Hand-over after the customer visit.

The customer builds floor-care machines for a large appliance brand. They need a household robot vacuum cleaner that maps rooms by lidar and also mops: 100,000 a year. The brand reopens the contract every year in price talks. So they want few different spare parts, and motors and bearings of types that several makers sell.

**Size and load**
- Body within a 370 mm circle; soft parts may reach past it, into room edges. Height 110 mm at most.
- Mass 2.8 kg at most, empty. Payload 0.3 kg: 250 ml of dust and 200 ml of water.

**Work**
- 1.5 hours on one charge at 30 W average, 14.4 V supply.
- 5000 Pa sealed suction.
- At least 0.25 m/s; ramps of 10 degrees; door sills of 8 mm.
- Hard floors and carpet, with hair, grit and spilt water.

**Safety**
- The lidar sees at least 300 degrees around. Laser class 1 to IEC 60825-1.
- It feels contact across its front, stays off stairs, stops when lifted and must not wedge itself under furniture.

**Their dock, already in production**
- Two sprung charging contacts, 48 mm to either side of centre and 66 mm above the floor, 20 V and 0.6 A.
- A centred suction mouth for an opening 31 mm wide and 16 mm high, its middle 33 mm above the floor.
- Infrared homing signal, 38 kHz.

**Owner and service**
- The owner empties it, fills it and clears hair without tools.
- A repair shop changes the battery with a screwdriver.

We mould plastics and assemble by hand. We cut no gears, and nobody on the line shims, reams or adjusts.

The designer's answer:

### What the limits ask of the drives

At the mass limit the robot weighs (2.8 + 0.3) × 9.81 = 30.4 N.

- **Ramp:** 30.4 × sin 10° = 5.3 N. A wet cloth pressed down with 4 N adds about 2.4 N at friction 0.6, and a cleaning head that rides on the floor with 3 N about 0.9 N at friction 0.3. On wheels of 34 mm radius that is 8.6 / 2 × 0.034 = 0.15 N m each.
- **Sill:** a wheel carrying 15.2 N has a lever of √(34² − 26²) = 21.9 mm at an 8 mm edge, so it needs 0.33 N m.
- **Energy:** 30 W × 1.5 h = 45 Wh. Four 18650 cells of 3.2 Ah give 14.4 × 3.2 = 46 Wh.

### Fitting it all in a low disc

The wheels stand on the body's middle line, 225 mm apart. Battery and caster lie ahead of them; dust chamber and tank share one bin that pulls out behind. The battery balances the bin.

| Choice | Taken | Rejected | Why it loses |
|---|---|---|---|
| Main roller | behind the axle | ahead of it | as far ahead as it now lies behind, it would need a moving throat 52 mm longer to reach the bin |
| Fan | beside the bin | over the bin | it is 30.6 mm high, and the tub is only 42 mm deep inside |
| Wheel travel | swinging gearbox | upright slide with spring on top | 4 mm remain between tyre and shell deck |
| Lidar | turret, beam at 86 mm | flush in the nose | the body hides the rear half, so 300° is out of reach |
| Gears | first two stages shared | a set for each drive type | six gear moulds instead of two |

The bin's right side slants by 31° to make room for the fan.

### Four gearboxes from two common gears

Both wheels, the side brush and the roller use the same first and second gears. The last gear differs, which gives 58.7, 48 and 8 to 1; the roller motor's thicker shaft also needs its own pinion.

| Drive | Needed | Available |
|---|---|---|
| Wheel | 0.15 N m on the ramp, 0.33 at a sill | 0.15 rated, 0.6 peak |
| Roller | 0.05 N m at 1000 rpm | 0.23 at its 2.5 A cut-off (0.029 × 8), before losses |
| Side brush | 0.04 N m at 150 rpm | 0.26 at its 0.4 A cut-off (0.0053 × 48), before losses |
| Lidar head | 0.0025 N m at 330 rpm | 0.017 at stall (0.0032 × 5.2), before losses |

The wheel motor gives 0.022 N m at 1.5 A. I hold it to 1 A: 0.0147 × 58.7 × 0.7 efficiency = 0.6 N m. That puts 34 N on the last pinion, or 34 / (4 × 0.8 × 0.3) = 35 MPa at the tooth root. The full 1.5 A would give 53 MPa, above what moist nylon bears. Tooth fatigue at a sill's 20 MPa has to be tested.

Nylon and acetal alternate through every train, so no gear runs on its own material. The gear pins sit in blind holes of both case halves. One hole in the case is a slot 0.3 mm longer, which takes up moulding scatter without reaming.

The side brush's shaft passes the second gear's teeth. A collar wide enough to rest on the bush would clear them by under 0.05 mm, and scatter, for which the pin's slot allows 0.3 mm, could use that up. The shaft's neck is therefore only 8.1 mm thick, which leaves 19.2 − 14.82 − 4.06 = 0.32 mm. Three posts in the case hold the gear's face in place of the collar.

### A wheel that hangs inboard of its gearbox

The gearbox is the suspension arm. It lets the wheel drop about 26 mm, and a switch then reports that the robot is lifted. The spring lies flat above the housing. It and the arm's upper stop act 22 mm outboard of the wheel's middle. The arm therefore carries a twist of 15.2 × 22 = 330 N mm. Webs in both halves and a gusset on the pivot tube resist it; how far the ABS creeps under it has to be worked out.

### Keeping the roller on the floor

The roller and its motor ride on a deck that swings 2° down and 6° up, so that the roller follows carpet. Skids on the guard set the height: bristles reach 1 mm into the floor line, rubber blades 0.5 mm. A soft lip joins the moving throat to the fixed bin.

Air passes the throat, an inlet flap, the dust chamber, mesh, foam and a pleated filter, then the duct, fan, muffler and right-hand vents. The dock draws dust out through a second flap, which the robot's own suction holds shut.

### Bumper and turret

The bumper floats on four pegs, gives 4 mm and works two switches. A leaf spring returns it. Four posts carry the turret's cap. Each is 4 mm wide and 5 mm deep. The laser leaves the head 12 mm off its axis and passes the posts at a slant, so each hides about 10.5°, which leaves 318° free.

### Materials and processes

At 100,000 a year, moulds suit nearly every plastic piece.

| Family | Material | Process |
|---|---|---|
| Chassis, shells, bumper, bin, arms, deck | ABS | injection moulding |
| Turret guard; buttons and infrared window | PC-ABS; PC | injection moulding |
| Gears, caster fork, bin latch | acetal, PA6 | injection moulding |
| Roller motor plate, near a hot motor | PA6-GF30 | injection moulding |
| Tyres | TPE | moulded over the hub |
| Throat seal, rub strip; fill plug | EPDM; silicone | pressed in moulds |
| Blades; gaskets and muffler | EPDM; foam | die cutting |
| Coil springs; flap springs; bumper leaf | stainless 304; 301; 301 | coiling; wire bending; stamping |
| Caster stem | steel C10C | cold heading, zinc |
| Charge contacts | sintered bronze | sintering, nickel |

Main walls are 2 mm, small covers 1.6 mm, with 0.6° draft. Hidden edges where mould halves shut on each other lean 3°. Bushes and bearings sit on six crush ribs, so nobody shims them.

### Bought parts and wiring

Motors are common 370, 385, 500 and 300 cans; bearings are 688, 683 and 6804. Blower, lidar optics, pump and battery pack come complete. One board lies ahead of the turret with sockets round its edge. Leads have slack at arms, deck and bumper. Six spring pins join the bin's contacts, pump and dock receivers to the body.

### Building and servicing

1. Build the gearboxes and fit the caster and floor sensors to the chassis.
2. Lay in the deck and arms; add housings and springs.
3. Fit side drive, fan, duct, lidar and board.
4. Slide in the welded bin; close the shell with eight screws from below.
5. Hang the bumper and snap on the top panel.
6. Fit battery, guard, side brush and mop from below.

A thumb latch frees the bin. Roller guard, roller, caster and mop come off by hand. Two screws open the battery door.

### Check against the brief

| Target | Verdict |
|---|---|
| 370 mm circle, 110 mm high | met: 334 and 100 mm |
| 2.8 kg | 2.4 kg estimated; to be weighed |
| 250 ml dust | about 260 ml packed full (285 less 22 for the filter basket); the usable fill is to be tested |
| 200 ml water | held only brimful, at 201 ml; about 7 ml stays below the suction tube, so 194 ml is usable: missed. The tank must grow by 6 ml or more |
| 1.5 h at 30 W | 46 Wh against 45: met on paper with a new pack only; to be tested, but 3% of ageing misses it: cells of 3.5 Ah (50 Wh) are needed |
| 5000 Pa | the fan's rating, so any leak misses it: the fan needs a reserve, to be sized by a test at the throat |
| 0.25 m/s | met: 0.30 m/s at 85 rpm |
| Hard floors, carpet, hair, grit, spilt water | pick-up to be tested. Missed on carpet with the mop on, as it cannot lift; sucked-up water can reach filter and fan. A lift and a water trap have to be worked out |
| 10° ramp | torque just reaches the continuous rating at the mass limit; grip to be tested |
| 8 mm sill | torque met; missed where a sill reaches the side brush before the caster: the hub hangs 3.6 mm above the floor and catches, as 3.6 is less than 8. Its underside must slope up past 8 mm at the rim, and its arms must be of rubber that bends; how soft they may be and still hold the bristles to the floor has to be worked out and tested |
| 300° view, class 1 laser | 318° on paper, but each post also shades about half of the camera's lens in passing; to be tested. Module bought as class 1; its IEC 60825-1 certificate must be obtained |
| Contact across the front, stop when lifted | provided; to be tested |
| Stairs | front and sides covered; in reverse the sensors alone would miss them, as the tail has none. The controller therefore lets it back up only over floor that the cliff sensors have already crossed, on the way into the dock too; to be tested at a stair |
| No wedging under furniture | partly missed: the posts stop the robot, but the turret has no contact switch. Its guard must float on springs and press one; travel and the gaps to the lidar head and the top panel have to be worked out |
| Dock | contacts 48 mm out and 66 mm up, port 31 × 16 mm at 33 mm, 38 kHz receivers and a 20 V charging stage all match; to be tested |
| Emptied and filled without tools | met: thumb latch, finger catch on the lid, plug with pull tab |
| Hair cleared without tools | met for roller and caster; missed for the side brush, which has one screw; its hub must snap onto the shaft instead; the catch has to be worked out, and its pull-off force tested |
| Battery by screwdriver | met: two door screws |
| Few spares, common motors and bearings | bearings and brushed motors met; the blower still needs a second maker. Gears are shared, but wheel arms, plates and housings differ left and right; symmetrical ones have to be worked out |
| No shimming, reaming or adjusting | met as drawn: crush ribs, pin slots and a stretched belt leave nothing to set |

Other weak spots:
- A full tank moves the centre of mass about 9 mm back, to just behind the axle. The mop cloth then carries the tail. Weight must move forward to keep the caster down on a ramp; how much has to be worked out.
- At the deck's highest position the top of the throat lip barely touches the bin and may leak; it must stand taller there.

### Fixed turret, low side brush

Both stand in the model that follows without the changes asked for above, and so does everything else for which a change is asked there. The robot must not be released until all of them are made.

design.py (build123d, millimetres) builds the pieces and their assembly, and ends with product, the parts list, where each made piece names the folder of its shop programs. Its other words: bodies: what moves as one, the first standing still; joins: how the copies of a body hold; joints: a tree, each at 0 in the pose drawn; stops: copies that meet at the end of a range; couples: gears, screws, belts and cables; followers: pushed along until they touch; rolls: how it runs on the floor; springs: their two ends; cables: drawn only; order: each copy with the way it comes from, and how far; show: about six seconds of the product at work; along: threaded on before the wire is fixed; bends: pressed aside as the other moves; limbs: a latch, tab or flap that bends as part of its piece; yearly: how many are made in a year; spec: the ratings, loads, sizes and flows of such a product; drives: what moves each axis; tools: tool points with their payload. Part 1 of 4:

FILE: design.py
"""Lidar robot vacuum and mop. x points to its right, y forward, z up; the origin lies on the floor under the middle of the top panel."""

import math
from functools import cache

from build123d import *


# ---- mouldings and screws
WALL = 2
THIN = 1.6  # wall of bin, duct and small covers
DRAFT = 0.6  # degrees
LEAN = math.tan(math.radians(DRAFT))
SHUT_OFF = 3  # degrees, on the hidden edges along which the halves of a mould shut on each other
ROUND, THIN_ROUND, ROOT_ROUND = WALL / 2, THIN / 2, WALL / 4  # inside corners between walls, between thin walls, and at the roots of ribs
PILOT, CLEAR, BOSS, HEAD_ROOM = 2.3, 3.2, 6.4, 6.4  # for thread-forming screws 2.9
SMALL_PILOT, SMALL_CLEAR, SMALL_BOSS, SMALL_HEAD_ROOM = 1.75, 2.5, 5.2, 4.8  # for thread-forming screws 2.2
SEAT_PLAY, RIB_R, RIB_BITE = 0.05, 0.6, 0.1  # on the radius: a moulded seat is that wide, and its crush ribs that tight
LEAD = 0.3  # lead-in of holes, seats and shaft ends
FAR = 180  # beyond every piece

# ---- heights above the floor
BELLY, SKIRT, CEILING, TOP, TURRET_TOP = 10, 20, 72, 79, 100
FLOOR, FLANGE, DECK, PANEL_Z = BELLY + WALL, SKIRT + WALL, CEILING + WALL, TOP - WALL

# ---- the outside, in plan
PANEL_R, SEAM = 149, 0.3
BODY_AT, BODY_R = (0, 5), 152  # the drum under the bumper is centred on the turret
BELLY_R, DISH_RUN, WALL_END = 136, 1.56, -20.6  # the dish's rim runs out that far for each millimetre that it rises
SHELL_R, SHELL_TOP_R = 163, 162
GROOVE_R, GROOVE_W, GROOVE_DEEP, GROOVE_END = 157.2, 1.7, 1.2, 7  # the groove stops GROOVE_END degrees behind the axle
SHELL_END, SHELL_SLANT = (152, -9.5), 41
BUMPER_R, BUMPER_TOP_R, RIM_R, LIP_GROOVE_R = 165, 164.2, 160.2, 158.3
BUMPER_END, BUMPER_SLANT, BUMPER_TIP = (149.4, 3.3), 44, (162, -8.8)
RUB_R, RUB_END = 167, 18.5
RECESS_R, TURRET_R, TRIM_R, TRIM_T = 41, 35, 33.3, 0.5
PILL_Y, PILL_L, PILL_W, BUTTON_PITCH = 93, 45, 21, 25
BUTTONS = [(0, PILL_Y + BUTTON_PITCH / 2), (0, PILL_Y - BUTTON_PITCH / 2)]
CONTACT_ANGLE, CONTACT_SPAN, CONTACT_WAVES, CONTACT_R = 17, 10.8, 7, (162.05, 163.6, 164.2)  # back, troughs, crests
PORT_PAD_X, PORT_PAD_R = 25, 163.3
BRUSH_AT, BRUSH_R, BRUSH_ANGLE, BRUSH_ARMS, TUFT_W = (103, 86), 63.5, -11.3, 3, 4.5


def both(*points):
    """The points and their mirror images across the centre line."""
    return [(side * x, y) for x, y in points for side in (1, -1)]


def polar(r, angle, at=(0, 0)):
    return at[0] + r * math.cos(math.radians(angle)), at[1] + r * math.sin(math.radians(angle))


# ---- shells and bumper
SHELL_SCREWS, TOWER_TOP = [*both((60, 133), (62, 44), (147, -30)), (88, -125.5), (-93.5, -121.5)], 62  # the last two stand beside the bin's bay
PANEL_HOOKS, HOOK_W, HOOK_T, HOOK_Z, BARB = both((40, 128), (104, 84), (90, -105)), 8, 1.1, 70, 0.6
PANEL_RIBS = (56, 124)
VENT_Y, VENT_Z, VENT_H = (-108, -38), range(31, 64, 8), 3.2
GUARD_SCREWS, GUARD_EAR_T = [polar(45, angle, BODY_AT) for angle in (-20, 60, 120, 200)], 1.1
TURRET_WINDOW, POST_W, POST_DEEP = (80.5, 92.5), 4, 5  # sill and head; the posts stop the robot under low furniture, and hide little from the lidar
PILL_T, PILL_STUDS, PLUNGER_Z = 1.2, both((6, PILL_Y)), 67.85
BUMPER_TRAVEL, BUMPER_FAN = 4, 50  # it gives this far, straight back or up to that angle to either side
LIP_R, LIP_Z = 143, (DECK + 0.1, PANEL_Z - 0.4)
BUMPER_PEGS, PEG_D = both((143.5, 24), (45, 140)), 4
STRIP_T, STRIP_SCREWS, STRIP_BOSS_TOP = 3, both(*[polar(161.9, angle) for angle in (20, 33, 45)]), 28.5
TONGUES, TONGUE_LAP = ((28, 47), (133, 152)), 4  # the strip's tongues reach under the chassis between these angles, and bear the robot when it is lifted by the bumper
RUB_Z = (25, 38)
PANE_X, PANE_Z, PANE_LAP, PANE_SINK, PANE_T = 38, (52, 71), 2.5, 0.9, 1.3
GATE_RELIEF = (7, 0.7)  # under the pane
EYE_Y, EYE_Z, EYE_W, EYE_H = 36, 53, 10, 22  # wall sensor
LEAF_Y, LEAF_Z, LEAF_T, LEAF_R, LEAF_BLEND = 157, (21, 34), 0.25, 1.2, 3
LEAF_ROOT, LEAF_WING, LEAF_SET, LEAF_TAB, LEAF_SEAT, LEAF_SCREW = 8, 27.5, 4, 8, 38.5, (0, 149)
BUMP_SWITCH, BUMP_SWITCH_Z = (152.7, 56), 24  # distance and direction; each switch faces outward, so it senses the nose and its own flank
SWITCH_PITCH, SWITCH_T, SWITCH_HINGE, SWITCH_PILOT, LEVER_L, LEVER_SWING = 6.5, 5.8, (-5.4, 5.3), 1.55, 18, 12.5  # 13 x 6 lever microswitch
SHROUD_X, RIM_RIBS = (12, 21.5), (-60, -30, -3.5, 3.5, 30, 60)

# ---- gears: (module, teeth, profile shift); all three gearboxes share the first and second gear
PINION, FIRST_WHEEL = (0.5, 11, 0.3), (0.5, 44, -0.3)
FIRST_PINION, SECOND_WHEEL = (0.6, 12, 0.3), (0.6, 48, -0.3)
SECOND_PINION, WHEEL_GEAR, BRUSH_GEAR, ROLLER_GEAR = (0.8, 12, 0.3), (0.8, 44, -0.3), (0.8, 36, -0.3), (0.6, 24, 0.3)
BACKLASH, GEAR_ROOM, GEAR_CORING, CASE_T, END_PLAY = 0.1, 9.6, 2, 2.2, 0.2
GEAR_PIN, GEAR_PIN_L, PIN_SEAT = 2, 12, 1.3  # shut in between two blind holes
PIN_PLAY, PIN_SLOT = 0.05, 0.3  # in the case; the first gear's hole is that much longer toward the second, which takes up the scatter between case and plate
THRUST_D, THRUST_H = 5.2, 0.3  # pads on plate and case that hold the cored backs of the gears, and their gates, off the wall
NEAR_PLANE, FAR_PLANE = (0.5, 4.5), (5.1, 9.1)  # the two rows of teeth above the motor plate
SHAFT_D, KEY_FLATS, KEY_L, STUB_D, VANE_W, SPLINE_L = 7.96, 6, 6, 5.8, 2.6, 8
BUSH_D, BUSH_L, BUSH_FLANGE = 12, 8, 2  # flanged sintered bush 8 x 12 x 8
# Each gearbox: its output gear, what drives that, the directions from output to motor, its case screws (gear, direction) and the motor's screw pitch
WHEEL_BOX = {"out": WHEEL_GEAR, "by": SECOND_PINION, "ways": (-10, 8, 42), "screws": ((0, 170), (2, 108), (2, -75)), "pitch": 17, "boss": 6.5}
BRUSH_BOX = {"out": BRUSH_GEAR, "by": SECOND_PINION, "ways": (-175, -160, -115), "screws": ((0, -100), (0, 115), (2, 135)), "pitch": 17, "boss": 6.5}
ROLLER_BOX = {"out": ROLLER_GEAR, "by": SECOND_WHEEL, "ways": (115, 180, 205), "screws": ((1, 20), (1, 125), (2, 110)), "pitch": 16, "boss": 10}

# ---- wheel modules; (y, z) pairs lie in the side view
TRACK, WHEEL_R, WHEEL_W, RIM_OUT, LUGS, LUG_DEEP = 225, 34, 17, 29, 24, 2
ARM_X, PIVOT, PIVOT_D, PIVOT_L, PIVOT_HEAD, PIVOT_SEAT = 123.8, (56, 24), 4, 42, 6.5, 141
RISE, DROP = 1, 26  # degrees; with the mop on, the arms float short of their upper stops, so the cloth bears 2 N dry and 4 N with a full tank
WELL_X, WELL_Y, WELL_TOP, HOOD_ROOF, HOOD_TOP = (102.8, 136.2), (-37, 65), 24, 57, 71.7
HOOD_SCREWS = ((110, -43.5), (123, 71.5))
SPRING_Y, SPRING_Z, SPRING_D, SPRING_WIRE, FINGER_Y = (-20, 58.5), 67, 6, 0.7, 58
SPRING_X = ARM_X + GEAR_ROOM + CASE_T / 2
HORN_FOOT, HORN_FACE, HORN_BLEND = (48, 20), 5.5, 8  # a gusset backs the spring's horn, and its face lands flat on the lower stop; the foot counts from the axle
PIVOT_BOSS, PIVOT_GUSSET = 9, 20  # the gusset braces the plate's pivot tube, and runs that far toward the wheel
WEB_CORE, WEB_CORES = (6.6, 2), ((7, 207, 27), (5, 82, 15))  # slots that core out the case on both sides of its pivot: distance, direction and slant
LIFT_SWITCH = (117.9, 32.8)
CASTER_AT, CASTER_WELL_R, CASTER_ROOF, CASTER_BOSS_TOP = (0, 130), 19.5, 27, 37
TRAIL, CASTER_R, CASTER_W, CASTER_PIN, STEM_D, FORK_ROOF = 7, 10, 14, 3, 4, 22.5
STEM_RING, STEM_GROOVE = (3.2, 0.7), (CASTER_BOSS_TOP, CASTER_BOSS_TOP + 1)  # O-ring 3.2 x 0.7: it keeps the caster in, and lets it be pulled out from below for cleaning

# ---- brush deck and side brush
ROLLER, ROLLER_X, CORE_R, TUNNEL_R, TUNNEL_X, ROLLER_ANGLE = (-26, 20), 75.4, 9, 21.5, 80, 55
BRISTLE_R, BLADE_R = ROLLER[1] + 1, ROLLER[1] + 0.5  # both reach into the floor that the guard rides on
DECK_PIVOT, DECK_DROP, DECK_FLOAT, DECK_Y, DECK_X, DECK_FOOT = (23, 34), 2, 6, (-54.3, 3), 98, 7  # drop and float in degrees
DECK_OPENING, DECK_SCREWS = (-55.5, 5.2), ((-53, 19.5), (0.5, 19))
THROAT_X, THROAT_Z, THROAT_Y, THROAT_TOP = 17, (21, 40), -59.5, 49.6
THROAT_FOOT = FLOOR + (DECK_PIVOT[0] - THROAT_Y) * math.sin(math.radians(DECK_DROP))  # meets the chassis at the deck's full drop
SEAL_BASE, SEAL_FLARE, SEAL_H, SEAL_LIP = (2, 1.2), 2.6, 4.8, 0.9
DECK_SPRING_AT, DECK_SPRING_D, DECK_SPRING_WIRE = (6, -46), 5.8, 0.35  # holds the guard's skids on the floor
GUARD_HOOK_W, GUARD_BARB, GUARD_HOOKS, GUARD_SKIDS = 8.6, 0.45, (38, 52), (83, 91)  # rear and front hooks are staggered, so the guard fits one way only
GUARD_Y, GUARD_T, GUARD_WINDOW, END_CAP = (-51.6, -0.4), 2.5, (-44, -9), (78.2, 90, 7.8)
BRUSH_BOX_Z, BRUSH_MOUNTS = 22, ((1, 100), (1, -75), (2, 95))
TUFT_ROOT, TUFT_SLOPE, TUFT_T = (13, 7), 10, 1.6

# ---- lidar, fan, battery, sensors, board
LIDAR_Z, LIDAR_SCREWS, LIDAR_MOTOR = 56, ((36, 11), (-34, 11), (-6, 42)), (48, 40)  # the motor's distance and direction
BELT_Z, BELT_D, HEAD_PULLEY, MOTOR_PULLEY = 62.5, 1.5, 55.2, 10.6
HEAD_R, HEAD_TOP, PLATTER_Z, OPTICS_Z, BEAM_Z, HEAD_SCREWS = 28, 95, 68, 74, 86, ((19, -6), (-19, -6))
LIDAR_BEARING = (20, 32, 7)  # 6804
LINK_Z, LINK_T, LINK_SCREWS = 52.8, 1.2, both((15, -8))  # the board that drives the lidar's coil
FAN_AT, FAN_Z, VOLUTE_R, IMPELLER_R, FAN_INLET = (92, -77), (42, 56), (32.5, 39), 29.5, 30
FAN_EARS, FAN_SEAT, FAN_BOSSES = [polar(42.5, -80), polar(42, 168), polar(44.5, 8)], 40, [polar(26, -100), polar(26, 5)]
FAN_MOUTH = (VOLUTE_R[1] - 13, VOLUTE_R[1], 22)  # x from, x to, y
DUCT_Z, DUCT_MOUTH = (58, 69.7), (-17, 25)
EXHAUST_X, EXHAUST_Y, EXHAUST_WAY, EXHAUST_W, MUFFLER_R, MUFFLER_T = 117.3, (-55.5, -42.5), -20, 22, 154, 5
BAY_X, BAY_Y, BAY_ROOF, DOOR_X, DOOR_SCREWS, BATTERY, PAD_T = 40, (60, 100), 54.2, 51, both((46, 80)), (72, 38, 38), 3
PAD_X, PLUG_HATCH = (24, 36), (-24, 10)  # the pads bear on the pack's ends; between them fingers reach its plug through the bay's roof
CLIFFS, CLIFF_SIZE = [(38, 135, 0), (-38, 135, 0), (142, 26, 90), (-142, 26, 90)], (14, 5.5)
SPEAKER_AT, SPEAKER_D = (-88, 88), 28
BOARD_Z, BOARD_T, BOARD_SCREWS = 61, 1.6, both((57, 71), (29, 113))
BOARD_EDGE = [(76, 56), (76, 114), (52, 124), (32, 144), (-32, 144), (-52, 124), (-76, 114), (-76, 56)]
BOARD_RESTS = [(0, BAY_Y[1] + 1.5), (13, 80)]  # under the buttons
# The mouths of the board's sockets, and the way that each faces; the battery's lies underneath
SOCKETS = {"battery": (-7, 76, 90), "bin": (-50, 56, -90), "roller": (-33, 56, -90), "index": (-17, 56, -90), "lidar": (4, 56, -90), "lidar motor": (16, 56, -90), "fan": (45, 56, -90),
           "wall": (76, 70, 0), "brush": (76, 107, 0), "speaker": (-76, 107, 180)}
for side, s in (("right", 1), ("left", -1)):
    for name, x, y, way in (("side cliff", 76, 61, 0), ("lift", 76, 78.5, 0), ("wheel", 76, 92, 0), ("bump", 64, 119, 67.4), ("front cliff", 42, 134, 45)):
        SOCKETS[f"{side} {name}"] = (s * x, y, 90 - s * (90 - way))

# ---- bin and mop
BIN_X, BIN_FRONT, BIN_CORNER, BIN_SLANT = 83, -62.4, 37, 31  # the bin's rear face is centred on the robot
BIN_Z, TUB_TOP, CAP_Z, BIN_TOP, BIN_PLAY, KEEL_X = FLOOR, 56, 69.7, 71.3, 0.5, 40
PLATE_TOP = TUB_TOP + WALL
POCKET_X, POCKET_Y, WINDOW_X, WINDOW_Z, FLAP_Z, FLAP_OFF = 21, -148.5, 15.5, (25, 41), 46, 2.8
LID_X, LID_REAR, LID_Z, LID_HINGE = (-22.2, 29.2), -132.6, 59.4, (-65.3, 67)
LID_PIN, LID_LUG, LID_PIN_L, LID_RIBS, LID_MARGIN = 3.2, 2.2, 4.6, (-12, 20), 13.1
CATCH_X, CATCH_Y, CATCH_Z, CATCH_BARB, CATCH_SWING = (22, 42), (-135.7, -134.3), 61, 0.8, 4  # the lid's spring catch; its swing in degrees
FILTER_INSET, FILTER_Y, FILTER_Z, FILTER_TOP, PLEAT = 3.2, (-126, -73), 49, 64.5, 2.4
CAP_SCREWS = ((-31, -72), (-76.5, -72), (-62, -142.6), (37.8, -75), (72, -137.5), *both((18.9, -147)))
LATCH_X, LATCH_Y, LATCH_TRAVEL, TOOTH_Y, TOOTH_TOP, LATCH_SPRING_AT = 13, (-152, -139.5), 2.8, (-148.5, -143.5), 74.2, (0, -147.5)
THUMB_X, THUMB_FLOOR = 10, 53
FILL_AT, FILL_D, FILL_ROOM, FILL_TOP, TETHER, TETHER_PEG = (-50, -125), 16, 11.5, 62, 22.5, 3
PUMP_AT, NOZZLE_AT, PICKUP_AT = (-56, -103), (-30.5, -100), (-33.4, -106)
POGO_X, POGO_Z, POGO_H, POGO_HALF, POGO_POLES = -50, 62, 7.6, (10.1, 12), [3 * k - 7.5 for k in range(6)]  # half widths in bin and bay
RECEIVER_ANGLE, RECEIVER_W, RECEIVER_L = 9, 7, 8  # the dock receivers in the tail
DIRECTOR_W, DIRECTOR_H = 0.7, 0.4  # ridge that melts into an ultrasonic weld
MOP_X, MOP_FRONT, MOP_Z, MOP_HOOKS, MOP_BARB, MOP_PEGS = 124, -56, 3, both((12, -154.5), (36.5, -80)), 0.6, both((15, -78))
MOP_HOOK_W = 6.6  # at the root
CLOTH_FRONT, CLOTH_T, MOP_TOE, TAPE = -74, 2, 1.5, (120, 20)  # the carrier's nose slopes down to MOP_TOE ahead of the cloth
TAPES = [*both((TAPE[0] / 2 + 1, CLOTH_FRONT - TAPE[1] / 2)), (0, -135)]  # two along the cloth's leading edge

CUT, KEEP = Mode.SUBTRACT, Mode.INTERSECT
ALONG_X, ALONG_BACK = Plane.YZ, Plane.XZ  # sketches (y, z) drawn along +x, and (x, z) drawn along -y


# ======== sketches and features ========
def outline(*points):
    """A polygon; a third number rounds that corner."""
    area = sum(a[0] * b[1] - b[0] * a[1] for a, b in zip(points, points[1:] + points[:1]))
    with BuildSketch() as sketch:
        Polygon(*[p[:2] for p in (points if area > 0 else points[::-1])], align=None)
        for x, y, r in (p for p in points if len(p) == 3):
            fillet(sketch.vertices().sort_by_distance((x, y, 0))[0], r)
    return sketch.sketch


def oblong(x0, x1, y0, y1, r=0):
    with BuildSketch() as sketch:
        with Locations(((x0 + x1) / 2, (y0 + y1) / 2)):
            RectangleRounded(abs(x1 - x0), abs(y1 - y0), r) if r else Rectangle(abs(x1 - x0), abs(y1 - y0))
    return sketch.sketch


def disc(r, *places):
    with BuildSketch() as sketch:
        with Locations(*(places or [(0, 0)])):
            Circle(r)
    return sketch.sketch


def slot(length, width, at=(0, 0), angle=0):
    with BuildSketch() as sketch:
        with Locations(at):
            SlotOverall(length, width, rotation=angle)
    return sketch.sketch


def sector(r0, r1, start, end, at=(0, 0)):
    with BuildSketch() as sketch:
        with BuildLine():
            for r in {r0, r1} - {0}:
                ThreePointArc(*[polar(r, angle, at) for angle in (start, (start + end) / 2, end)])
            for angle in (start, end):
                Line(polar(r0, angle, at), polar(r1, angle, at))
        make_face()
    return sketch.sketch


def grown(sketch, amount, kind=Kind.INTERSECTION):
    with BuildSketch() as result:
        add(sketch)
        offset(amount=amount, kind=kind)
    return result.sketch


def eased(sketch, r):
    """The sketch with all its outer corners rounded."""
    return grown(grown(sketch, -r, Kind.ARC), r, Kind.ARC)


def rounded(sketch, r):
    """The sketch with all its corners rounded, the re-entrant ones too."""
    with BuildSketch() as result:
        add(sketch)
        fillet(result.vertices(), r)
    return result.sketch


def prism(sketch, z0, z1, on=Plane.XY, draft=DRAFT):
    """The sketch drawn from z0 to z1. It narrows on the way by the draft (or widens, if that is negative), which a wall of 3 or less goes without."""
    solids = []
    for face in sketch.faces():
        solid = Solid.extrude(face, (0, 0, z1 - z0))
        if abs(draft) > DRAFT or draft and abs(z1 - z0) > 3.01:
            solid = solid.draft([f for f in solid.faces() if abs(f.normal_at().Z) < 0.5], Plane.XY, draft if z1 > z0 else -draft)
        solids.append(solid.moved(on.offset(z0).location))
    return Part(Compound(solids).wrapped)


def draw(sketch, z0, z1, mode=Mode.ADD, on=Plane.XY, draft=DRAFT):
    add(prism(sketch, z0, z1, on, draft), mode=mode)


def notch(sill, z, mouth):
    """A notch that widens from its sill at z to its mouth, so that the halves of the mould shut at a slant along its edges."""
    return prism(sill, z, mouth, draft=-SHUT_OFF)


def pocket(sketch, mouth, floor, r=ROUND):
    """A drafted hollow whose walls run into its floor with that radius."""
    hollow = prism(sketch, mouth, floor)
    return hollow.fillet(r, hollow.edges().filter_by_position(Axis.Z, floor - 0.01, floor + 0.01))


def inside_corners(part, *levels):
    """The edges at which two faces meet in a sharp inside corner: all, or those that lie flat at these heights."""
    sides = {}
    for face in part.faces():
        for edge in face.edges():
            if not levels or any(abs((edge @ 0.2).Z - z) + abs((edge @ 0.7).Z - z) < 0.001 for z in levels):
                sides.setdefault(edge, []).append((face.normal_at(edge @ 0.5), edge % 0.5))
    return ShapeList(edge for edge, ((normal, way), *others) in sides.items() if others and normal.cross(others[0][0]).dot(way) < -0.5)


def stand(sketch, z0, z1, r=ROOT_ROUND):
    """Posts, ribs or walls that rise from a flat floor at z0, with rounded roots."""
    posts = []
    for face in sketch.faces():
        post = prism(face, z0, z1) + prism(grown(face, r + 0.05), z0, z0 - math.copysign(0.2, z1 - z0))
        posts.append(post.fillet(r, inside_corners(post, z0)))
    add(posts)


def rooted(builder, posts, r=ROOT_ROUND):
    """Adds posts or walls that grow out of a curved floor, and rounds their roots."""
    add(posts)
    fillet(builder.edges(Select.NEW), r)


def holes(places, d, z0, z1, on=Plane.XY):
    """Parallel holes: short ones, and seats that grip."""
    draw(disc(d / 2, *places), z0, z1, CUT, on, 0)


def lead_in(places, d, mouth, floor, on=Plane.XY):
    """The chamfer at the mouth of holes that run toward floor."""
    draw(disc(d / 2 + LEAD, *places), mouth, mouth + math.copysign(2 * LEAD, floor - mouth), CUT, on, 45)


def pilots(places, d, mouth, floor):
    """Holes that taper from their mouth, as a core pin leaves them."""
    draw(disc(d / 2, *places), mouth, floor, CUT)
    lead_in(places, d, mouth, floor)


def energy_director(seam, z):
    """The ridge under a lid that the ultrasonic weld melts into the rim below; it is drawn as moulded."""
    draw(seam, z, z - DIRECTOR_H, draft=35)


def turned(*profile, at=(0, 0)):
    """The (radius, z) profile revolved about an upright axis."""
    with BuildPart() as body:
        revolve(Plane.XZ * outline(*profile), Axis.Z)
    return body.part.moved(Pos(*at))


def turn(*profile, at=(0, 0), mode=Mode.ADD):
    add(turned(*profile, at=at), mode=mode)


def crush_ribs(d, mouth, floor, side=1):
    """Six ribs in a bore (side 1) or on a spigot (side -1) grip that diameter: they take up the moulding's scatter without straining its wall."""
    for angle in range(15, 360, 60):
        turn((0, floor), (RIB_R, floor), (RIB_R - abs(mouth - floor) / 100, mouth + math.copysign(2 * LEAD, floor - mouth)), (RIB_R - LEAD, mouth), (0, mouth), at=polar(d / 2 + side * (RIB_R - RIB_BITE), angle))


def seat(d, mouth, floor):
    """The seat of a bush or bearing on the piece's axis."""
    turn((0, mouth), (d / 2 + SEAT_PLAY + abs(mouth - floor) * LEAN, mouth), (d / 2 + SEAT_PLAY, floor), (0, floor), mode=CUT)
    lead_in([(0, 0)], d + 2 * SEAT_PLAY, mouth, floor)
    crush_ribs(d, mouth, floor)


def bosses(places, z0, z1, small=False, deep=9):
    """Screw bosses that rise from z0 to z1, with their pilot holes."""
    draw(disc((SMALL_BOSS if small else BOSS) / 2, *places), z0, z1)
    pilots(places, SMALL_PILOT if small else PILOT, z1, z1 + math.copysign(deep, z0 - z1))


def left_hand(piece):
    with BuildPart() as mirrored:
        add(piece.mirror(Plane.YZ))
    return mirrored.part


def slanted_half(end, slant, way, shift=0):
    """All that lies ahead of (way 1) or behind (way -1) the slanted gaps at the sides."""
    y = lambda x: end[1] + shift - (x - end[0]) * math.tan(math.radians(slant))
    inner = LIP_R - 3
    return outline((FAR, y(FAR)), (inner, y(inner)), (-inner, y(inner)), (-FAR, y(FAR)), (-FAR, way * FAR), (FAR, way * FAR))


def rear_plan(inset=0):
    """The rear shell's outline at its lower edge."""
    with BuildSketch() as plan:
        Circle(SHELL_R - inset)
        add(slanted_half(SHELL_END, SHELL_SLANT, -1, 0.5 - inset / math.cos(math.radians(SHELL_SLANT))), mode=KEEP)
        fillet(plan.vertices().sort_by(Axis.Y)[:2], 7 - inset)
    return plan.sketch


def bin_side(y, grow=0):
    """x of the bin's slanted right side."""
    return BIN_CORNER + (BIN_FRONT - y) * math.tan(math.radians(BIN_SLANT)) + grow / math.cos(math.radians(BIN_SLANT))


def bay_plan(grow=0):
    """The bin's front and sides, running out to the rear."""
    front = BIN_FRONT + grow
    return outline((-BIN_X - grow, front), (bin_side(front, grow), front), (bin_side(-FAR, grow), -FAR), (-BIN_X - grow, -FAR))


def bin_plan(z, inset=0):
    """The bin's outline at height z."""
    inset += (BIN_TOP - z) * LEAN
    with BuildSketch() as plan:
        add(bay_plan(-inset))
        Circle(SHELL_TOP_R - inset, mode=KEEP)
        fillet(plan.vertices(), 4 - inset)
    return plan.sketch


# ======== chassis, shells and bumper ========
def body_r(z):
    return BODY_R - (CEILING - z) * LEAN


def dish_r(z):
    return BELLY_R - 0.6 + (z - FLOOR) * DISH_RUN


def screw_posts():
    """Hollow posts of the chassis, with their heights: lidar, main board, fan."""
    fan = [(FAN_AT[0] + x, FAN_AT[1] + y) for x, y in FAN_EARS]
    return [(LIDAR_SCREWS, LIDAR_Z), (BOARD_SCREWS, BOARD_Z), (fan, FAN_SEAT)]


def brush_mounts():
    return [(BRUSH_AT[0] + u, BRUSH_AT[1] - v) for u, v in case_points(BRUSH_BOX, BRUSH_MOUNTS, 4.2)]


def switch_pins(x, y):
    """The two holes of a switch: the inner one takes a screw, the outer one a peg."""
    return [(x - SWITCH_PITCH / 2, y), (x + SWITCH_PITCH / 2, y)]


def exhaust_plan():
    """The chamber between the fan's mouth and the vents on the right."""
    (rear, front), half = EXHAUST_Y, EXHAUST_W / 2
    mouth = lambda r, aside: polar(aside, EXHAUST_WAY + 90, polar(r, EXHAUST_WAY))
    corner = (front - mouth(0, half)[1]) / math.sin(math.radians(EXHAUST_WAY))
    return outline((EXHAUST_X, rear), (FAN_AT[0] + FAN_MOUTH[1] + 3, rear), mouth(MUFFLER_R - 3, -half), mouth(FAR, -half), mouth(FAR, half), mouth(corner, half), (EXHAUST_X, front))


def exhaust_notch(inset=0):
    """Where the fan's mouth enters the chamber."""
    return oblong(EXHAUST_X - 3, FAN_AT[0] + FAN_MOUTH[1] + 0.5 - inset, EXHAUST_Y[0] - 4, EXHAUST_Y[0] + 2.5 - inset)


def tongue_pockets():
    """Room under the skirt for the bumper strip's tongues and their travel."""
    return [pocket(eased(sector(body_r(SKIRT) - TONGUE_LAP - BUMPER_TRAVEL - 0.7, BODY_R + 2, start - 2, end + 2, BODY_AT), 1), BELLY + 4, SKIRT + 0.1, ROOT_ROUND) for start, end in TONGUES]


def chassis_notches():
    """All that is open from above in the drum: the rear, and the notches for the dock receivers, the leaf spring, the wall sensor's lead and the bumper switches."""
    return [notch(oblong(-FAR, FAR, -FAR, WALL_END), FLANGE, CEILING), notch(oblong(2 - PANE_X, PANE_X - 2, 140, FAR), PANE_Z[0], CEILING),
            notch(oblong(-LEAF_TAB / 2 - 1, LEAF_TAB / 2 + 1, 140, FAR), LEAF_SEAT - 2, CEILING), notch(oblong(140, FAR, EYE_Y - 26, EYE_Y - 16), EYE_Z - 4, CEILING),
            *[Rot(0, 0, s * (BUMP_SWITCH[1] - 90)) * notch(oblong(-8.5, 8.5, BUMP_SWITCH[0] - 6, FAR), BUMP_SWITCH_Z - 1, CEILING) for s in (1, -1)]]


def chassis_openings():
    """For the wheels and the cliff sensors."""
    window = prism(oblong(-CLIFF_SIZE[0] / 2, CLIFF_SIZE[0] / 2, -CLIFF_SIZE[1] / 2, CLIFF_SIZE[1] / 2), WELL_TOP, BELLY - 1)
    return [prism(oblong(s * WELL_X[0], s * WELL_X[1], *WELL_Y, 2), 40, BELLY - 1) for s in (1, -1)] + [Location((x, y, 0), angle) * window for x, y, angle in CLIFFS]


def shaft_seat(s):
    """For the arm's shaft, with a spot face for its head."""
    return [prism(disc(PIVOT_D / 2 - 0.025, PIVOT), s * (WELL_X[0] - 7), s * PIVOT_SEAT, ALONG_X, 0), prism(disc(PIVOT_D / 2 + LEAD, PIVOT), s * PIVOT_SEAT, s * (PIVOT_SEAT - 2 * LEAD), ALONG_X, 45),
            prism(disc(PIVOT_HEAD / 2 + 0.7, PIVOT), s * FAR, s * PIVOT_SEAT, ALONG_X)]


def bin_bay():
    return pocket(eased(bay_plan(BIN_PLAY), 2.5), CEILING, FLOOR)


def under_skirt():
    """The underside rises to the skirt so that it rides over sills."""
    return turned((BELLY_R - 1.5, BELLY - 1), (body_r(SKIRT) - 0.3, SKIRT), (2 * FAR, SKIRT), (2 * FAR, BELLY - 1), at=BODY_AT)


def make_chassis():
    root, door_z, roof = BELLY + 1, FLOOR + WALL, BRUSH_BOX_Z - 0.2
    collar = prism(oblong(-CLIFF_SIZE[0] / 2 - 1.8, CLIFF_SIZE[0] / 2 + 1.8, -CLIFF_SIZE[1] / 2 - 1.8, CLIFF_SIZE[1] / 2 + 1.8, 1), root, WELL_TOP)
    collars = [Location((x, y, 0), angle) * collar for x, y, angle in CLIFFS]
    with BuildPart() as chassis:
        # the dish, trimmed to its outline once all stands on it
        turn((0, BELLY), (FAR, BELLY), (FAR, FLANGE), (dish_r(FLANGE), FLANGE, 3), (dish_r(FLOOR), FLOOR, 6), (0, FLOOR), at=BODY_AT)
        # walls of the bin bay, open where the brush throat and the air duct meet the bin
        rooted(chassis, prism(eased(bay_plan(BIN_PLAY + 2.2) & disc(FAR - 10), 4), root, CEILING - 0.2), ROUND)
        add(bin_bay(), mode=CUT)
        draw(oblong(-THROAT_X - 10, BIN_CORNER - 3, BIN_FRONT - 2, BIN_FRONT + 5), CEILING, FLOOR, CUT)
        draw(oblong(POGO_X - POGO_HALF[1], POGO_X + POGO_HALF[1], BIN_FRONT - 2, BIN_FRONT + 5), CEILING, POGO_Z, CUT)
        # walls of the exhaust chamber
        rooted(chassis, prism(rounded(grown(exhaust_plan(), 2.2) & disc(FAR - 10), 3.5), root, CEILING - 0.2) - prism(rounded(exhaust_plan() & disc(FAR - 13), 1.5), CEILING, root))
        draw(exhaust_notch(), CEILING, FAN_Z[0] - 0.5, CUT)
        # wheel wells, caster socket, speaker seat, collars of the front cliff sensors
        rooted(chassis, [prism(oblong(s * (WELL_X[0] - WALL), s * (WELL_X[1] + WALL), WELL_Y[0] - WALL, WELL_Y[1] + WALL, 4), root, WELL_TOP) for s in (1, -1)])
        rooted(chassis, [prism(disc(CASTER_WELL_R + WALL, CASTER_AT), root, CASTER_ROOF + WALL), prism(disc(SPEAKER_D / 2 + 1.6, SPEAKER_AT), root, FLOOR + 4)], ROUND)
        rooted(chassis, [prism(disc(4.5, CASTER_AT), CASTER_ROOF, CASTER_BOSS_TOP), *collars[:2]], ROUND)
        # towers, posts and bosses
        rooted(chassis, [prism(disc(5.7, *SHELL_SCREWS), root, TOWER_TOP), *[prism(disc(4.1, *places), root, top) for places, top in screw_posts()],
                         prism(disc(BOSS / 2, *both(*HOOD_SCREWS)), root, WELL_TOP), prism(disc(BOSS / 2, *brush_mounts()), root, BRUSH_BOX_Z)])
        # battery bay
        stand(oblong(-DOOR_X - WALL, DOOR_X + WALL, BAY_Y[0] - 6, BAY_Y[1] + 6, 6), FLOOR, door_z + WALL, ROUND)
        stand(oblong(-BAY_X - WALL, BAY_X + WALL, BAY_Y[0] - WALL, BAY_Y[1] + WALL, 4), door_z + WALL, BAY_ROOF + WALL, ROUND)
        # the rear flange's outline, the drum, and the roofs of the pockets for the bumper's tongues
        rear = oblong(-FAR, FAR, -FAR, WALL_END)
        flange = prism(rear_plan(WALL + 0.3) & rear, BELLY, FLANGE, draft=0) + prism(rear_plan(WALL + 0.7) & rear, FLANGE, CEILING)
        add(turned((0, BELLY), (body_r(BELLY), BELLY), (BODY_R, CEILING), (0, CEILING), at=BODY_AT) + flange, mode=KEEP)
        drum = turned((dish_r(SKIRT), SKIRT - 1), (body_r(SKIRT - 1), SKIRT - 1), (BODY_R, CEILING), (BODY_R - WALL, CEILING), (dish_r(SKIRT + 1), SKIRT + 1, ROUND), (dish_r(SKIRT), SKIRT), at=BODY_AT)
        add(drum - prism(rear, BELLY, FLANGE, draft=0) - chassis_notches())
        for start, end in TONGUES:
            draw(sector(body_r(SKIRT) - TONGUE_LAP - BUMPER_TRAVEL - 2.5, body_r(SKIRT) - 0.8, start - 2.8, end + 2.8, BODY_AT), root, roof)
        fillet(inside_corners(chassis.part, roof), ROUND)
        # lugs for the arm's shaft, saddles for the brush deck, collars of the side cliff sensors, small bosses
        for s in (1, -1):
            inner, outer = s * WELL_X[0], s * WELL_X[1]
            draw(oblong(inner - s * 4, inner + s, PIVOT[0] - 4, PIVOT[0] + 4), root, PIVOT[1] + 4)
            draw(oblong(outer - s, outer + s * 6, PIVOT[0] - 4.5, WELL_Y[1]) & disc(BODY_R - 1.5, BODY_AT), root, PIVOT[1] + 4)
            draw(oblong(inner - s * 2.5, inner + s, DECK_PIVOT[0] - 4.8, DECK_PIVOT[0] + 4.8), root, DECK_PIVOT[1] + 2.2)
            draw(slot(20, PIVOT_D + 0.3, (DECK_PIVOT[0], DECK_PIVOT[1] + 10 - PIVOT_D / 2 - 0.15), 90), s * 98, s * 105, CUT, ALONG_X, 0)
        add(collars[2:])
        draw(disc(SMALL_BOSS / 2, *DOOR_SCREWS), door_z, door_z + 8)
        draw(disc(2.1, BOARD_RESTS[0]), root, BOARD_Z)
        draw(disc(1.6, BOARD_RESTS[1]), BAY_ROOF + 1, BOARD_Z)
        draw(disc(SMALL_BOSS / 2, LEAF_SCREW), CASTER_ROOF + 1, LEAF_SEAT)
        screw_at, peg_at = (polar(u, BUMP_SWITCH[1] + 90, polar(*BUMP_SWITCH)) for u, _ in switch_pins(0, 0))
        draw(disc(2.3, *both(screw_at)) + disc(2, *both(peg_at)), root, BUMP_SWITCH_Z)
        draw(disc(1, *both(peg_at)), BUMP_SWITCH_Z, BUMP_SWITCH_Z + 3)
        pilots(both(screw_at), SWITCH_PILOT, BUMP_SWITCH_Z, BUMP_SWITCH_Z - 5.5)
        add(under_skirt(), mode=CUT)
        # openings
        add(chassis_openings() + tongue_pockets() + shaft_seat(1) + shaft_seat(-1), mode=CUT)
        draw(oblong(-DECK_X - 1, DECK_X + 1, *DECK_OPENING, 2), FLOOR + 0.5, BELLY - 0.4, CUT)
        # the bay's floor ends in a ramp, and the slot for the bin's keels in a funnel
        ramp = turned((BELLY_R - 7, FLOOR), (BELLY_R - 1, root), (BELLY_R - 1, BELLY - 1), (FAR, BELLY - 1), (FAR, FLOOR), at=BODY_AT)
        add(ramp & prism(bay_plan(-0.2 - ROUND), BELLY - 1, FLOOR, draft=0), mode=CUT)
        funnel = [(KEEL_X, BIN_FRONT - 9, 3), (KEEL_X, -106), (KEEL_X + 6, -128), (KEEL_X + 6, -FAR)]
        draw(outline(*funnel, *[(-x, *rest) for x, *rest in funnel[::-1]]), FLOOR + 0.5, BELLY - 0.4, CUT)
        add([pocket(oblong(-DOOR_X, DOOR_X, BAY_Y[0] - 4, BAY_Y[1] + 4, 4), BELLY, door_z), pocket(oblong(-BAY_X, BAY_X, *BAY_Y, 2), BELLY, BAY_ROOF)], mode=CUT)
        draw(oblong(*PLUG_HATCH, BAY_Y[0] + 1.5, BAY_Y[1] - 1.5, 2) + oblong(0.7 - BAY_X, 0, BAY_Y[1] - 10.7, BAY_Y[1] - 1.5, 1), BAY_ROOF - 0.5, BAY_ROOF + WALL, CUT)  # for the pack's plug and its lead
        for s in (1, -1):
            draw(oblong(s * (BATTERY[0] / 2 + 0.1), s * (BAY_X + 1), sum(BAY_Y) / 2 - 0.9, sum(BAY_Y) / 2 + 0.9), BAY_ROOF + 0.5, 26)
        add(pocket(disc(CASTER_WELL_R, CASTER_AT), BELLY - 1, CASTER_ROOF), mode=CUT)
        pilots([CASTER_AT], STEM_D + 0.3, CASTER_BOSS_TOP, CASTER_ROOF + 1)
        pilots([CASTER_AT], STEM_D + 0.1, CASTER_ROOF, CASTER_ROOF + 1.5)
        holes([BRUSH_AT], BUSH_D + 6, BELLY - 1, FLOOR + 4)
        holes([SPEAKER_AT], SPEAKER_D + 0.2, FLOOR + 1.5, FLOOR + 4)
        holes([SPEAKER_AT], SPEAKER_D - 4, FLOOR, FLOOR + 1.5)
        holes([SPEAKER_AT] + [polar(r, a, SPEAKER_AT) for r, step in ((4.8, 60), (9.6, 30)) for a in range(0, 360, step)], 3, BELLY, FLOOR)
        # screw wells, cored posts and pilot holes
        draw(disc(3.8, *SHELL_SCREWS), BELLY - 1, TOWER_TOP - WALL, CUT)
        holes(SHELL_SCREWS, CLEAR, TOWER_TOP - WALL, TOWER_TOP)
        for places, top in screw_posts():
            draw(disc(2.4, *places), BELLY - 1, top - 9, CUT)
            pilots(places, PILOT, top, top - 9)
        pilots(both(*HOOD_SCREWS), PILOT, WELL_TOP, WELL_TOP - 9)
        pilots(brush_mounts(), PILOT, BRUSH_BOX_Z, BRUSH_BOX_Z - 8.5)
        pilots(DOOR_SCREWS, SMALL_PILOT, door_z, door_z + 6.5)
        pilots([LEAF_SCREW], SMALL_PILOT, LEAF_SEAT, LEAF_SEAT - 8)
    return chassis.part


def vent_slots():
    with BuildSketch() as vents:
        with Locations(*[(sum(VENT_Y) / 2, z) for z in VENT_Z]):
            SlotOverall(VENT_Y[1] - VENT_Y[0], VENT_H)
    return vents.sketch


def bin_mouth():
    return bay_plan(BIN_PLAY + 0.6) & oblong(-FAR, FAR, -FAR + 1, -120)


def shell_hollows():
    """Open from below: room for the chassis and the bin, and the coring under the rim."""
    rim = rear_plan(WALL + 1.2) - disc(PANEL_R + 2.7)
    return [notch(disc(BODY_R + 0.25, BODY_AT), CEILING, SKIRT - 1), prism(bin_mouth(), SKIRT - 1, CEILING), pocket(eased(rim, 1.5), CEILING, TOP - 2.9)]


def mouth_chamfer():
    """Leads the bin in under the rim."""
    edge, high = SHELL_TOP_R - 1.1, 1.25
    return turned((edge, CEILING), (FAR, CEILING), (FAR, CEILING + high), (edge + high, CEILING + high)) & prism(bay_plan(BIN_PLAY), CEILING, TOP)


def peg_window(at):
    """A fan in which a peg of the bumper floats; the leaf spring centres it in the apex."""
    return grown(sector(0, BUMPER_TRAVEL, -90 - BUMPER_FAN, BUMPER_FAN - 90, at), PEG_D / 2 + 0.05, Kind.ARC)


def make_upper_shell():
    slope = math.degrees(math.atan((SHELL_R - SHELL_TOP_R) / (TOP - SKIRT)))
    with BuildPart() as shell:
        # rear wall with its rounded rim and groove
        draw(rear_plan(), SKIRT, TOP, draft=slope)
        fillet(shell.faces().sort_by(Axis.Z)[-1].edges().filter_by(lambda e: e.length < 200 or e.geom_type != GeomType.LINE), 2.2)
        with BuildSketch(mode=Mode.PRIVATE) as groove:
            SlotArc(Edge.make_circle(GROOVE_R, start_angle=180 + GROOVE_END, end_angle=360 - GROOVE_END), GROOVE_W)
        draw(groove.sketch, TOP, TOP - GROOVE_DEEP, CUT)
        fillet(shell.faces().sort_by(Axis.Z)[-1].inner_wires()[0].edges(), 0.6)
        draw(rear_plan(WALL), SKIRT, CEILING, CUT, draft=slope)
        add(shell_hollows(), mode=CUT)
        for x in RIM_RIBS:  # bridge the coring, so that neither the bin's nose nor its latch drops in on the way
            draw(oblong(x - 0.7, x + 0.7, -FAR, 0) & (disc(SHELL_TOP_R - 1.2) - disc(PANEL_R + 1.7)), TOP - 2.5, CEILING)
        add(mouth_chamfer(), mode=CUT)
        # deck, and the seat of the top panel
        draw(disc(BODY_R, BODY_AT), CEILING, DECK)
        add(pocket(disc(PANEL_R + SEAM + 0.05), TOP + 1, DECK), mode=CUT)
        for s in (1, -1):
            draw(vent_slots(), s * 100, s * FAR, CUT, ALONG_X, 0)
        stand(disc(BOSS / 2, *SHELL_SCREWS[:4]), CEILING, TOWER_TOP)
        pilots(SHELL_SCREWS[:4], PILOT, TOWER_TOP, CEILING)
        bosses(SHELL_SCREWS[4:], TOP - 2.9, TOWER_TOP, deep=12.5)
        stand(disc(SMALL_BOSS / 2, *GUARD_SCREWS), CEILING, CEILING - 5)
        pilots(GUARD_SCREWS, SMALL_PILOT, DECK, CEILING - 5)
        for x in (POGO_X - POGO_HALF[1] + 1, POGO_X + POGO_HALF[1] - 1):  # ribs that trap the bay's connector
            draw(oblong(x - 0.6, x + 0.6, BIN_FRONT + 2.4, BIN_FRONT + 7), CEILING, POGO_Z + POGO_H + 0.1)
            draw(oblong(x - 0.6, x + 0.6, BIN_FRONT + 4.75, BIN_FRONT + 7), CEILING, POGO_Z + 2)
        for x in LID_RIBS:  # hold the filter lid on its seal, and back the air duct
            draw(outline((LID_REAR - 6, CEILING), (LID_REAR + 2, BIN_TOP + 0.2), (DECK_SPRING_AT[1], BIN_TOP + 0.2), (DECK_SPRING_AT[1], CEILING)), x - 0.6, x + 0.6, on=ALONG_X)
        for x, y in both(*[(x, 136) for x in SHROUD_X]):  # shrouds narrow the view of the inner dock receivers, which gives the bearing
            stand(oblong(x - 0.6, x + 0.6, y, y + 17), CEILING, BOARD_Z + BOARD_T + 1.5)
        draw((grown(exhaust_plan(), 1.8) - exhaust_plan()) & exhaust_notch(0.4), CEILING, FAN_Z[1] + 0.5)  # shuts the exhaust chamber over the fan's mouth
        for x, y in PANEL_HOOKS:  # ledges under which the panel's hooks catch
            draw(oblong(x + math.copysign(0.05, x), x + math.copysign(1.6, x), y - HOOK_W / 2, y + HOOK_W / 2), CEILING, HOOK_Z)
        # openings: lidar head, button plungers and studs, panel hooks, bumper pegs, bin latch
        openings = [disc(HEAD_R + 3, BODY_AT), disc(3.5, *BUTTONS), disc(1.35, *PILL_STUDS), oblong(-7, 7, TOOTH_Y[0] - 0.05, TOOTH_Y[1] + 0.5)]
        openings += [oblong(x - math.copysign(HOOK_T + 1.2, x), x + math.copysign(0.05, x), y - HOOK_W / 2 - 0.3, y + HOOK_W / 2 + 0.3) for x, y in PANEL_HOOKS]
        openings += [peg_window(at) for at in BUMPER_PEGS]
        add([prism(opening, CEILING, DECK) for opening in openings], mode=CUT)
    return shell.part


def make_top_panel():
    with BuildPart() as panel:
        turn((0, PANEL_Z), (PANEL_R, PANEL_Z), (PANEL_R, TOP, 0.6), (0, TOP))
        for r in PANEL_RIBS:  # stand on the deck
            draw(disc(r + 0.55) - disc(r - 0.55), PANEL_Z, DECK)
        draw(oblong(-0.55, 0.55, -PANEL_RIBS[1], -PANEL_RIBS[0]), PANEL_Z, DECK)
        for angle in (-135, -45, 0, 45, 135, 180):
            with Locations(Rot(0, 0, angle)):
                draw(oblong(PANEL_RIBS[0], PANEL_RIBS[1], -0.55, 0.55), PANEL_Z, DECK)
        holes([BODY_AT], 2 * RECESS_R, PANEL_Z, TOP)
        draw(slot(PILL_L + 2 * SEAM, PILL_W + 2 * SEAM, (0, PILL_Y), 90), PANEL_Z, TOP, CUT)
        for x, y in PANEL_HOOKS:
            s = math.copysign(1, x)
            hook = outline((x, PANEL_Z), (x, HOOK_Z), (x + s * BARB, HOOK_Z), (x + s * BARB, HOOK_Z - 0.4), (x - s * 0.3, HOOK_Z - 2), (x - s * (HOOK_T - 0.1), HOOK_Z - 2), (x - s * HOOK_T, PANEL_Z))
            draw(hook, -y - HOOK_W / 2, -y + HOOK_W / 2, on=ALONG_BACK, draft=0)
    return panel.part


def make_button_pill(staked=True):
    """Staked to the deck at its middle; each half bends down onto its switch."""
    with BuildPart() as pill:
        draw(slot(PILL_L, PILL_W, (0, PILL_Y), 90), TOP - PILL_T, TOP)
        chamfer(pill.faces().sort_by(Axis.Z)[-1].edges(), 0.3)
        draw(slot(PILL_W - 3, 1.4, (0, PILL_Y)) + disc(1.9, *PILL_STUDS), TOP - PILL_T, DECK)
        draw(disc(1.5, *BUTTONS), TOP - PILL_T, PLUNGER_Z)
        draw(disc(1.25, *PILL_STUDS), DECK, CEILING if staked else CEILING - 2.6, draft=0)
        if staked:
            draw(disc(2, *PILL_STUDS), CEILING, CEILING - 1)
    return pill.part


def turret_windows(reach=RECESS_R):
    """The four quarters between the posts."""
    apex = POST_W / math.sqrt(2)
    return [Rot(0, 0, angle) * prism(outline((apex, 0), (reach + apex, -reach), (reach + apex, reach)), *TURRET_WINDOW, draft=0) for angle in range(0, 360, 90)]


def make_turret_guard():
    ears = [(x - BODY_AT[0], y - BODY_AT[1]) for x, y in GUARD_SCREWS]
    foot, seat = TURRET_R + 0.5, TURRET_TOP - TRIM_T
    with BuildPart() as guard:
        turn((0, seat), (TRIM_R + 0.7, seat), (TRIM_R + 0.7, TURRET_TOP), (TURRET_R + 0.2, TURRET_TOP, 0.9), (foot, DECK + 1.8), (foot + 1, DECK + 1.8), (RECESS_R - 0.8, TOP - 0.1), (RECESS_R - 0.2, TOP - 0.1),
             (RECESS_R - 0.1, DECK), (foot - WALL, DECK), (TURRET_R + 0.2 - WALL, seat - WALL, 1), (0, seat - WALL))
        for x, y in ears:
            draw(slot(12, 7, (x * 0.96, y * 0.96), math.degrees(math.atan2(y, x))), DECK, DECK + GUARD_EAR_T)
        holes(ears, SMALL_CLEAR, DECK, DECK + GUARD_EAR_T)
        with PolarLocations(0, 4, 45):  # ribs behind the posts
            draw(oblong(TURRET_R + 0.2 - POST_DEEP, TURRET_R - 0.8, -POST_W / 2 - 0.25, POST_W / 2 + 0.25), seat - 1, DECK)
        add(turret_windows(), mode=CUT)
    return guard.part


def make_turret_trim():
    with BuildPart() as trim:
        draw(disc(TRIM_R), 0, TRIM_T)
    return trim.part


def bumper_r(z):
    return BUMPER_R - (BUMPER_R - BUMPER_TOP_R) * (z - SKIRT) / (TOP - SKIRT)


def bumper_skin(inner, outer, z0, z1):
    """The layer between these distances outside the bumper's face."""
    return turned((bumper_r(z0) + inner, z0), (bumper_r(z0) + outer, z0), (bumper_r(z1) + outer, z1), (bumper_r(z1) + inner, z1))


def front_plan():
    tip, x = BUMPER_TIP, LIP_R - 3
    y = BUMPER_END[1] - (x - BUMPER_END[0]) * math.tan(math.radians(BUMPER_SLANT))
    return outline(tip, (x, y), (-x, y), (-tip[0], tip[1]), (-FAR, tip[1] + FAR - tip[0]), (-FAR, FAR), (FAR, FAR), (FAR, tip[1] + FAR - tip[0]))

def pane_outline(grow=0):
    return oblong(-PANE_X - grow, PANE_X + grow, PANE_Z[0] - grow, PANE_Z[1] + grow, 6 + grow)


def pane_recess():
    """Its lower edge is relieved for the vestige of the pane's gate."""
    return pane_outline(0.15) + oblong(-GATE_RELIEF[0] / 2, GATE_RELIEF[0] / 2, PANE_Z[0] - GATE_RELIEF[1], PANE_Z[0] + 1)


def eye_outline():
    return slot(EYE_H, EYE_W, (EYE_Y, EYE_Z), 90)


def make_bumper():
    low, high = LIP_Z
    with BuildPart() as bumper:
        turn((BUMPER_R - WALL, SKIRT), (BUMPER_R, SKIRT), (BUMPER_TOP_R, TOP, 2), (RIM_R, TOP, 0.8), (RIM_R, high - 0.6), (LIP_GROOVE_R, high - 0.6), (LIP_GROOVE_R, high), (LIP_R, high),
             (LIP_R, low + 0.4), (bumper_r(low) - WALL, low, ROUND))
        draw(front_plan(), SKIRT, TOP + 1, KEEP)
        draw(disc(PEG_D / 2, *BUMPER_PEGS), low + 0.5, CEILING - 1.5)
        for at in STRIP_SCREWS:
            turn((0, SKIRT), (SMALL_BOSS / 2 - 0.1, SKIRT), (SMALL_BOSS / 2, STRIP_BOSS_TOP), (0, STRIP_BOSS_TOP), at=at)
        pilots(STRIP_SCREWS, SMALL_PILOT, SKIRT, STRIP_BOSS_TOP - 1.5)
        add(bumper_skin(-PANE_SINK, 3, SKIRT, TOP) & prism(pane_recess(), -140, -FAR, ALONG_BACK, 0), mode=CUT)
        draw(pane_outline(-PANE_LAP), -140, -FAR, CUT, ALONG_BACK, 0)
        draw(eye_outline(), 150, FAR, CUT, ALONG_X, 0)
    return bumper.part


def make_bumper_strip():
    low = SKIRT - STRIP_T
    with BuildPart() as strip:
        draw((disc(BUMPER_R - 0.2) & front_plan()) - disc(body_r(SKIRT) + BUMPER_TRAVEL + 0.1, BODY_AT), low, SKIRT)
        for start, end in TONGUES:
            draw(sector(body_r(SKIRT) - 0.3 - TONGUE_LAP, BODY_R + BUMPER_TRAVEL + 1, start, end, BODY_AT), low, SKIRT)
        holes(STRIP_SCREWS, SMALL_CLEAR, low, SKIRT)
    return strip.part


def rub_ends():
    """All that lies ahead of the strip's round ends."""
    return prism(slot(FAR, RUB_Z[1] - RUB_Z[0] + 0.2, (RUB_END + FAR / 2, sum(RUB_Z) / 2)), -FAR, FAR, ALONG_X, 0)


def make_rub_strip():
    (z0, z1), crest = RUB_Z, sum(RUB_Z) / 2
    with BuildPart() as strip:
        turn((bumper_r(z0), z0), (RUB_R - 0.15, z0, 1.2), (RUB_R, crest), (RUB_R - 0.15, z1, 1.2), (bumper_r(z1), z1))
        add(rub_ends(), mode=KEEP)
    return strip.part


def make_infrared_window():
    with BuildPart() as pane:
        add(bumper_skin(-PANE_SINK, PANE_T - PANE_SINK, SKIRT, TOP))
        draw(pane_outline(), -140, -FAR, KEEP, ALONG_BACK, 0)
    return pane.part


def make_bumper_spring():
    tip, t = polar(LEAF_WING, LEAF_SET, (LEAF_ROOT, LEAF_Y)), LEAF_T
    wings = [(-tip[0], tip[1]), (-LEAF_ROOT, LEAF_Y), (LEAF_ROOT, LEAF_Y), tip]
    end = LEAF_SCREW[1] - 4
    with BuildPart() as spring:
        draw(outline(*wings, *[(x, y + t) for x, y in wings[::-1]]), *LEAF_Z, draft=0)
        tab = outline((LEAF_Y, LEAF_Z[1]), (LEAF_Y + t, LEAF_Z[1]), (LEAF_Y + t, LEAF_SEAT + t, LEAF_R + t), (end, LEAF_SEAT + t), (end, LEAF_SEAT), (LEAF_Y, LEAF_SEAT, LEAF_R))
        draw(tab, -LEAF_TAB / 2, LEAF_TAB / 2, on=ALONG_X, draft=0)
        fillet(inside_corners(spring.part, LEAF_Z[1]), LEAF_BLEND)  # the tab joins the leaf where that bends most
        holes([LEAF_SCREW], SMALL_CLEAR, LEAF_SEAT, LEAF_SEAT + t)
    return spring.part


def make_battery_door():
    plan = lambda inset: oblong(inset - DOOR_X, DOOR_X - inset, BAY_Y[0] - 4 + inset, BAY_Y[1] + 4 - inset, max(4 - inset, 1))
    with BuildPart() as door:
        draw(plan(0.3), BELLY, FLOOR + WALL)
        chamfer(door.faces().sort_by(Axis.Z)[-1].edges(), ROUND - 0.3)  # clears the round of its recess
        draw(plan(1.9), FLOOR + WALL, FLOOR - 0.2, CUT)
        draw(disc(3.9, *DOOR_SCREWS), FLOOR - 0.2, FLOOR + WALL)
        holes(DOOR_SCREWS, SMALL_HEAD_ROOM, BELLY, FLOOR)
        holes(DOOR_SCREWS, SMALL_CLEAR, FLOOR, FLOOR + WALL)
    return door.part


def make_battery_pad():
    with BuildPart() as pad:
        draw(oblong(*PAD_X, -9, 9, 2), 0, PAD_T)
    return pad.part


def make_main_board():
    with BuildPart() as board:
        draw(outline(*BOARD_EDGE), 0, BOARD_T)
        holes(BOARD_SCREWS, CLEAR, 0, BOARD_T)
        holes([(SOCKETS["battery"][0], SOCKETS["battery"][1] - 5.1)], 3, 0, BOARD_T)  # for the socket's peg
    return board.part


# ======== gears and gear cases; z runs from the motor plate into the case ========
def tip_r(gear):
    module, teeth, shift = gear
    return module * (teeth / 2 + shift + (0.9 if shift > 0 else 1))


def root_r(gear):
    return gear[0] * (gear[1] / 2 + gear[2] - 1.25)


@cache
def toothed(gear):
    """Involute teeth of 20 degrees, the first one along +x."""
    module, teeth, shift = gear
    pressure, pitch = math.radians(20), module * teeth / 2
    base, involute = pitch * math.cos(pressure), lambda a: math.tan(a) - a
    thick = module * (math.pi / 2 + 2 * shift * math.tan(pressure)) - BACKLASH / 2
    half = lambda r: math.degrees(thick / 2 / pitch + involute(pressure) - involute(math.acos(min(base / r, 1))))
    root, tip = root_r(gear), tip_r(gear)
    foot = max(root, base) if base > root + 0.1 else root
    flank = (foot, (foot + tip) / 2, tip)
    with BuildLine() as tooth:
        for s in (1, -1):
            ThreePointArc(*[polar(r, s * half(r)) for r in flank])
            if foot > root:
                Line(polar(root, s * half(root)), polar(foot, s * half(foot)))
        Line(polar(tip, -half(tip)), polar(tip, half(tip)))
        Line(polar(root, half(root)), polar(root, 360 / teeth - half(root)))
    with BuildSketch() as sketch:
        make_face([edge.rotate(Axis.Z, 360 * k / teeth) for k in range(teeth) for edge in tooth.edges()])
    return sketch.sketch


def meshes(box):
    """The three meshes from the output back to the motor."""
    return (box["out"], box["by"]), (SECOND_WHEEL, FIRST_PINION), (FIRST_WHEEL, PINION)


def axles(box):
    """Output, second gear, first gear and motor."""
    points = [(0, 0)]
    for (driven, driver), way in zip(meshes(box), box["ways"]):
        points.append(polar(driven[0] * (driven[1] + driver[1]) / 2, way, points[-1]))
    return points


def rooms(box):
    return [tip_r(gear) + 0.8 for gear in (box["out"], SECOND_WHEEL, FIRST_WHEEL)] + [box["pitch"] / 2 + 3]


def case_points(box, places, beyond):
    return [polar(rooms(box)[k] + WALL + beyond, way, axles(box)[k]) for k, way in places]


def case_screws(box):
    return case_points(box, box["screws"], 1.2)


def motor_screws(box):
    return [polar(box["pitch"] / 2, box["ways"][2] + turn_by, axles(box)[3]) for turn_by in (90, -90)]


def case_plan(box):
    with BuildSketch() as plan:
        for at, r in zip(axles(box), rooms(box)):
            add(disc(r + WALL, at))
        add(disc(SMALL_BOSS / 2, *case_screws(box)))
    return plan.sketch


def gear_case(box, floor, walls=None):
    """The deep half of a gearbox: floor, walls, screw bosses, and a hole and a slot for the gear pins."""
    second, first = axles(box)[1:3]
    pin_slot = lambda play: slot(GEAR_PIN + PIN_PLAY + PIN_SLOT + 2 * play, GEAR_PIN + PIN_PLAY + 2 * play, first, box["ways"][1])
    draw(case_plan(box) + floor, GEAR_ROOM, GEAR_ROOM + CASE_T)
    draw(case_plan(box) + walls if walls else case_plan(box), GEAR_ROOM, 0)
    for at, r in zip(axles(box), rooms(box)):
        add(pocket(disc(r + 0.1, at), 0, GEAR_ROOM), mode=CUT)
        lead_in([at], 2 * r + 0.2, 0, GEAR_ROOM)
    pilots(case_screws(box), SMALL_PILOT, 0, GEAR_ROOM - 0.8)
    draw(disc(THRUST_D / 2, second), GEAR_ROOM, GEAR_ROOM - THRUST_H)
    pilots([second], GEAR_PIN + PIN_PLAY, GEAR_ROOM - THRUST_H, GEAR_ROOM + PIN_SEAT)
    socket_for(pin_slot, 0, GEAR_ROOM, GEAR_ROOM + PIN_SEAT)
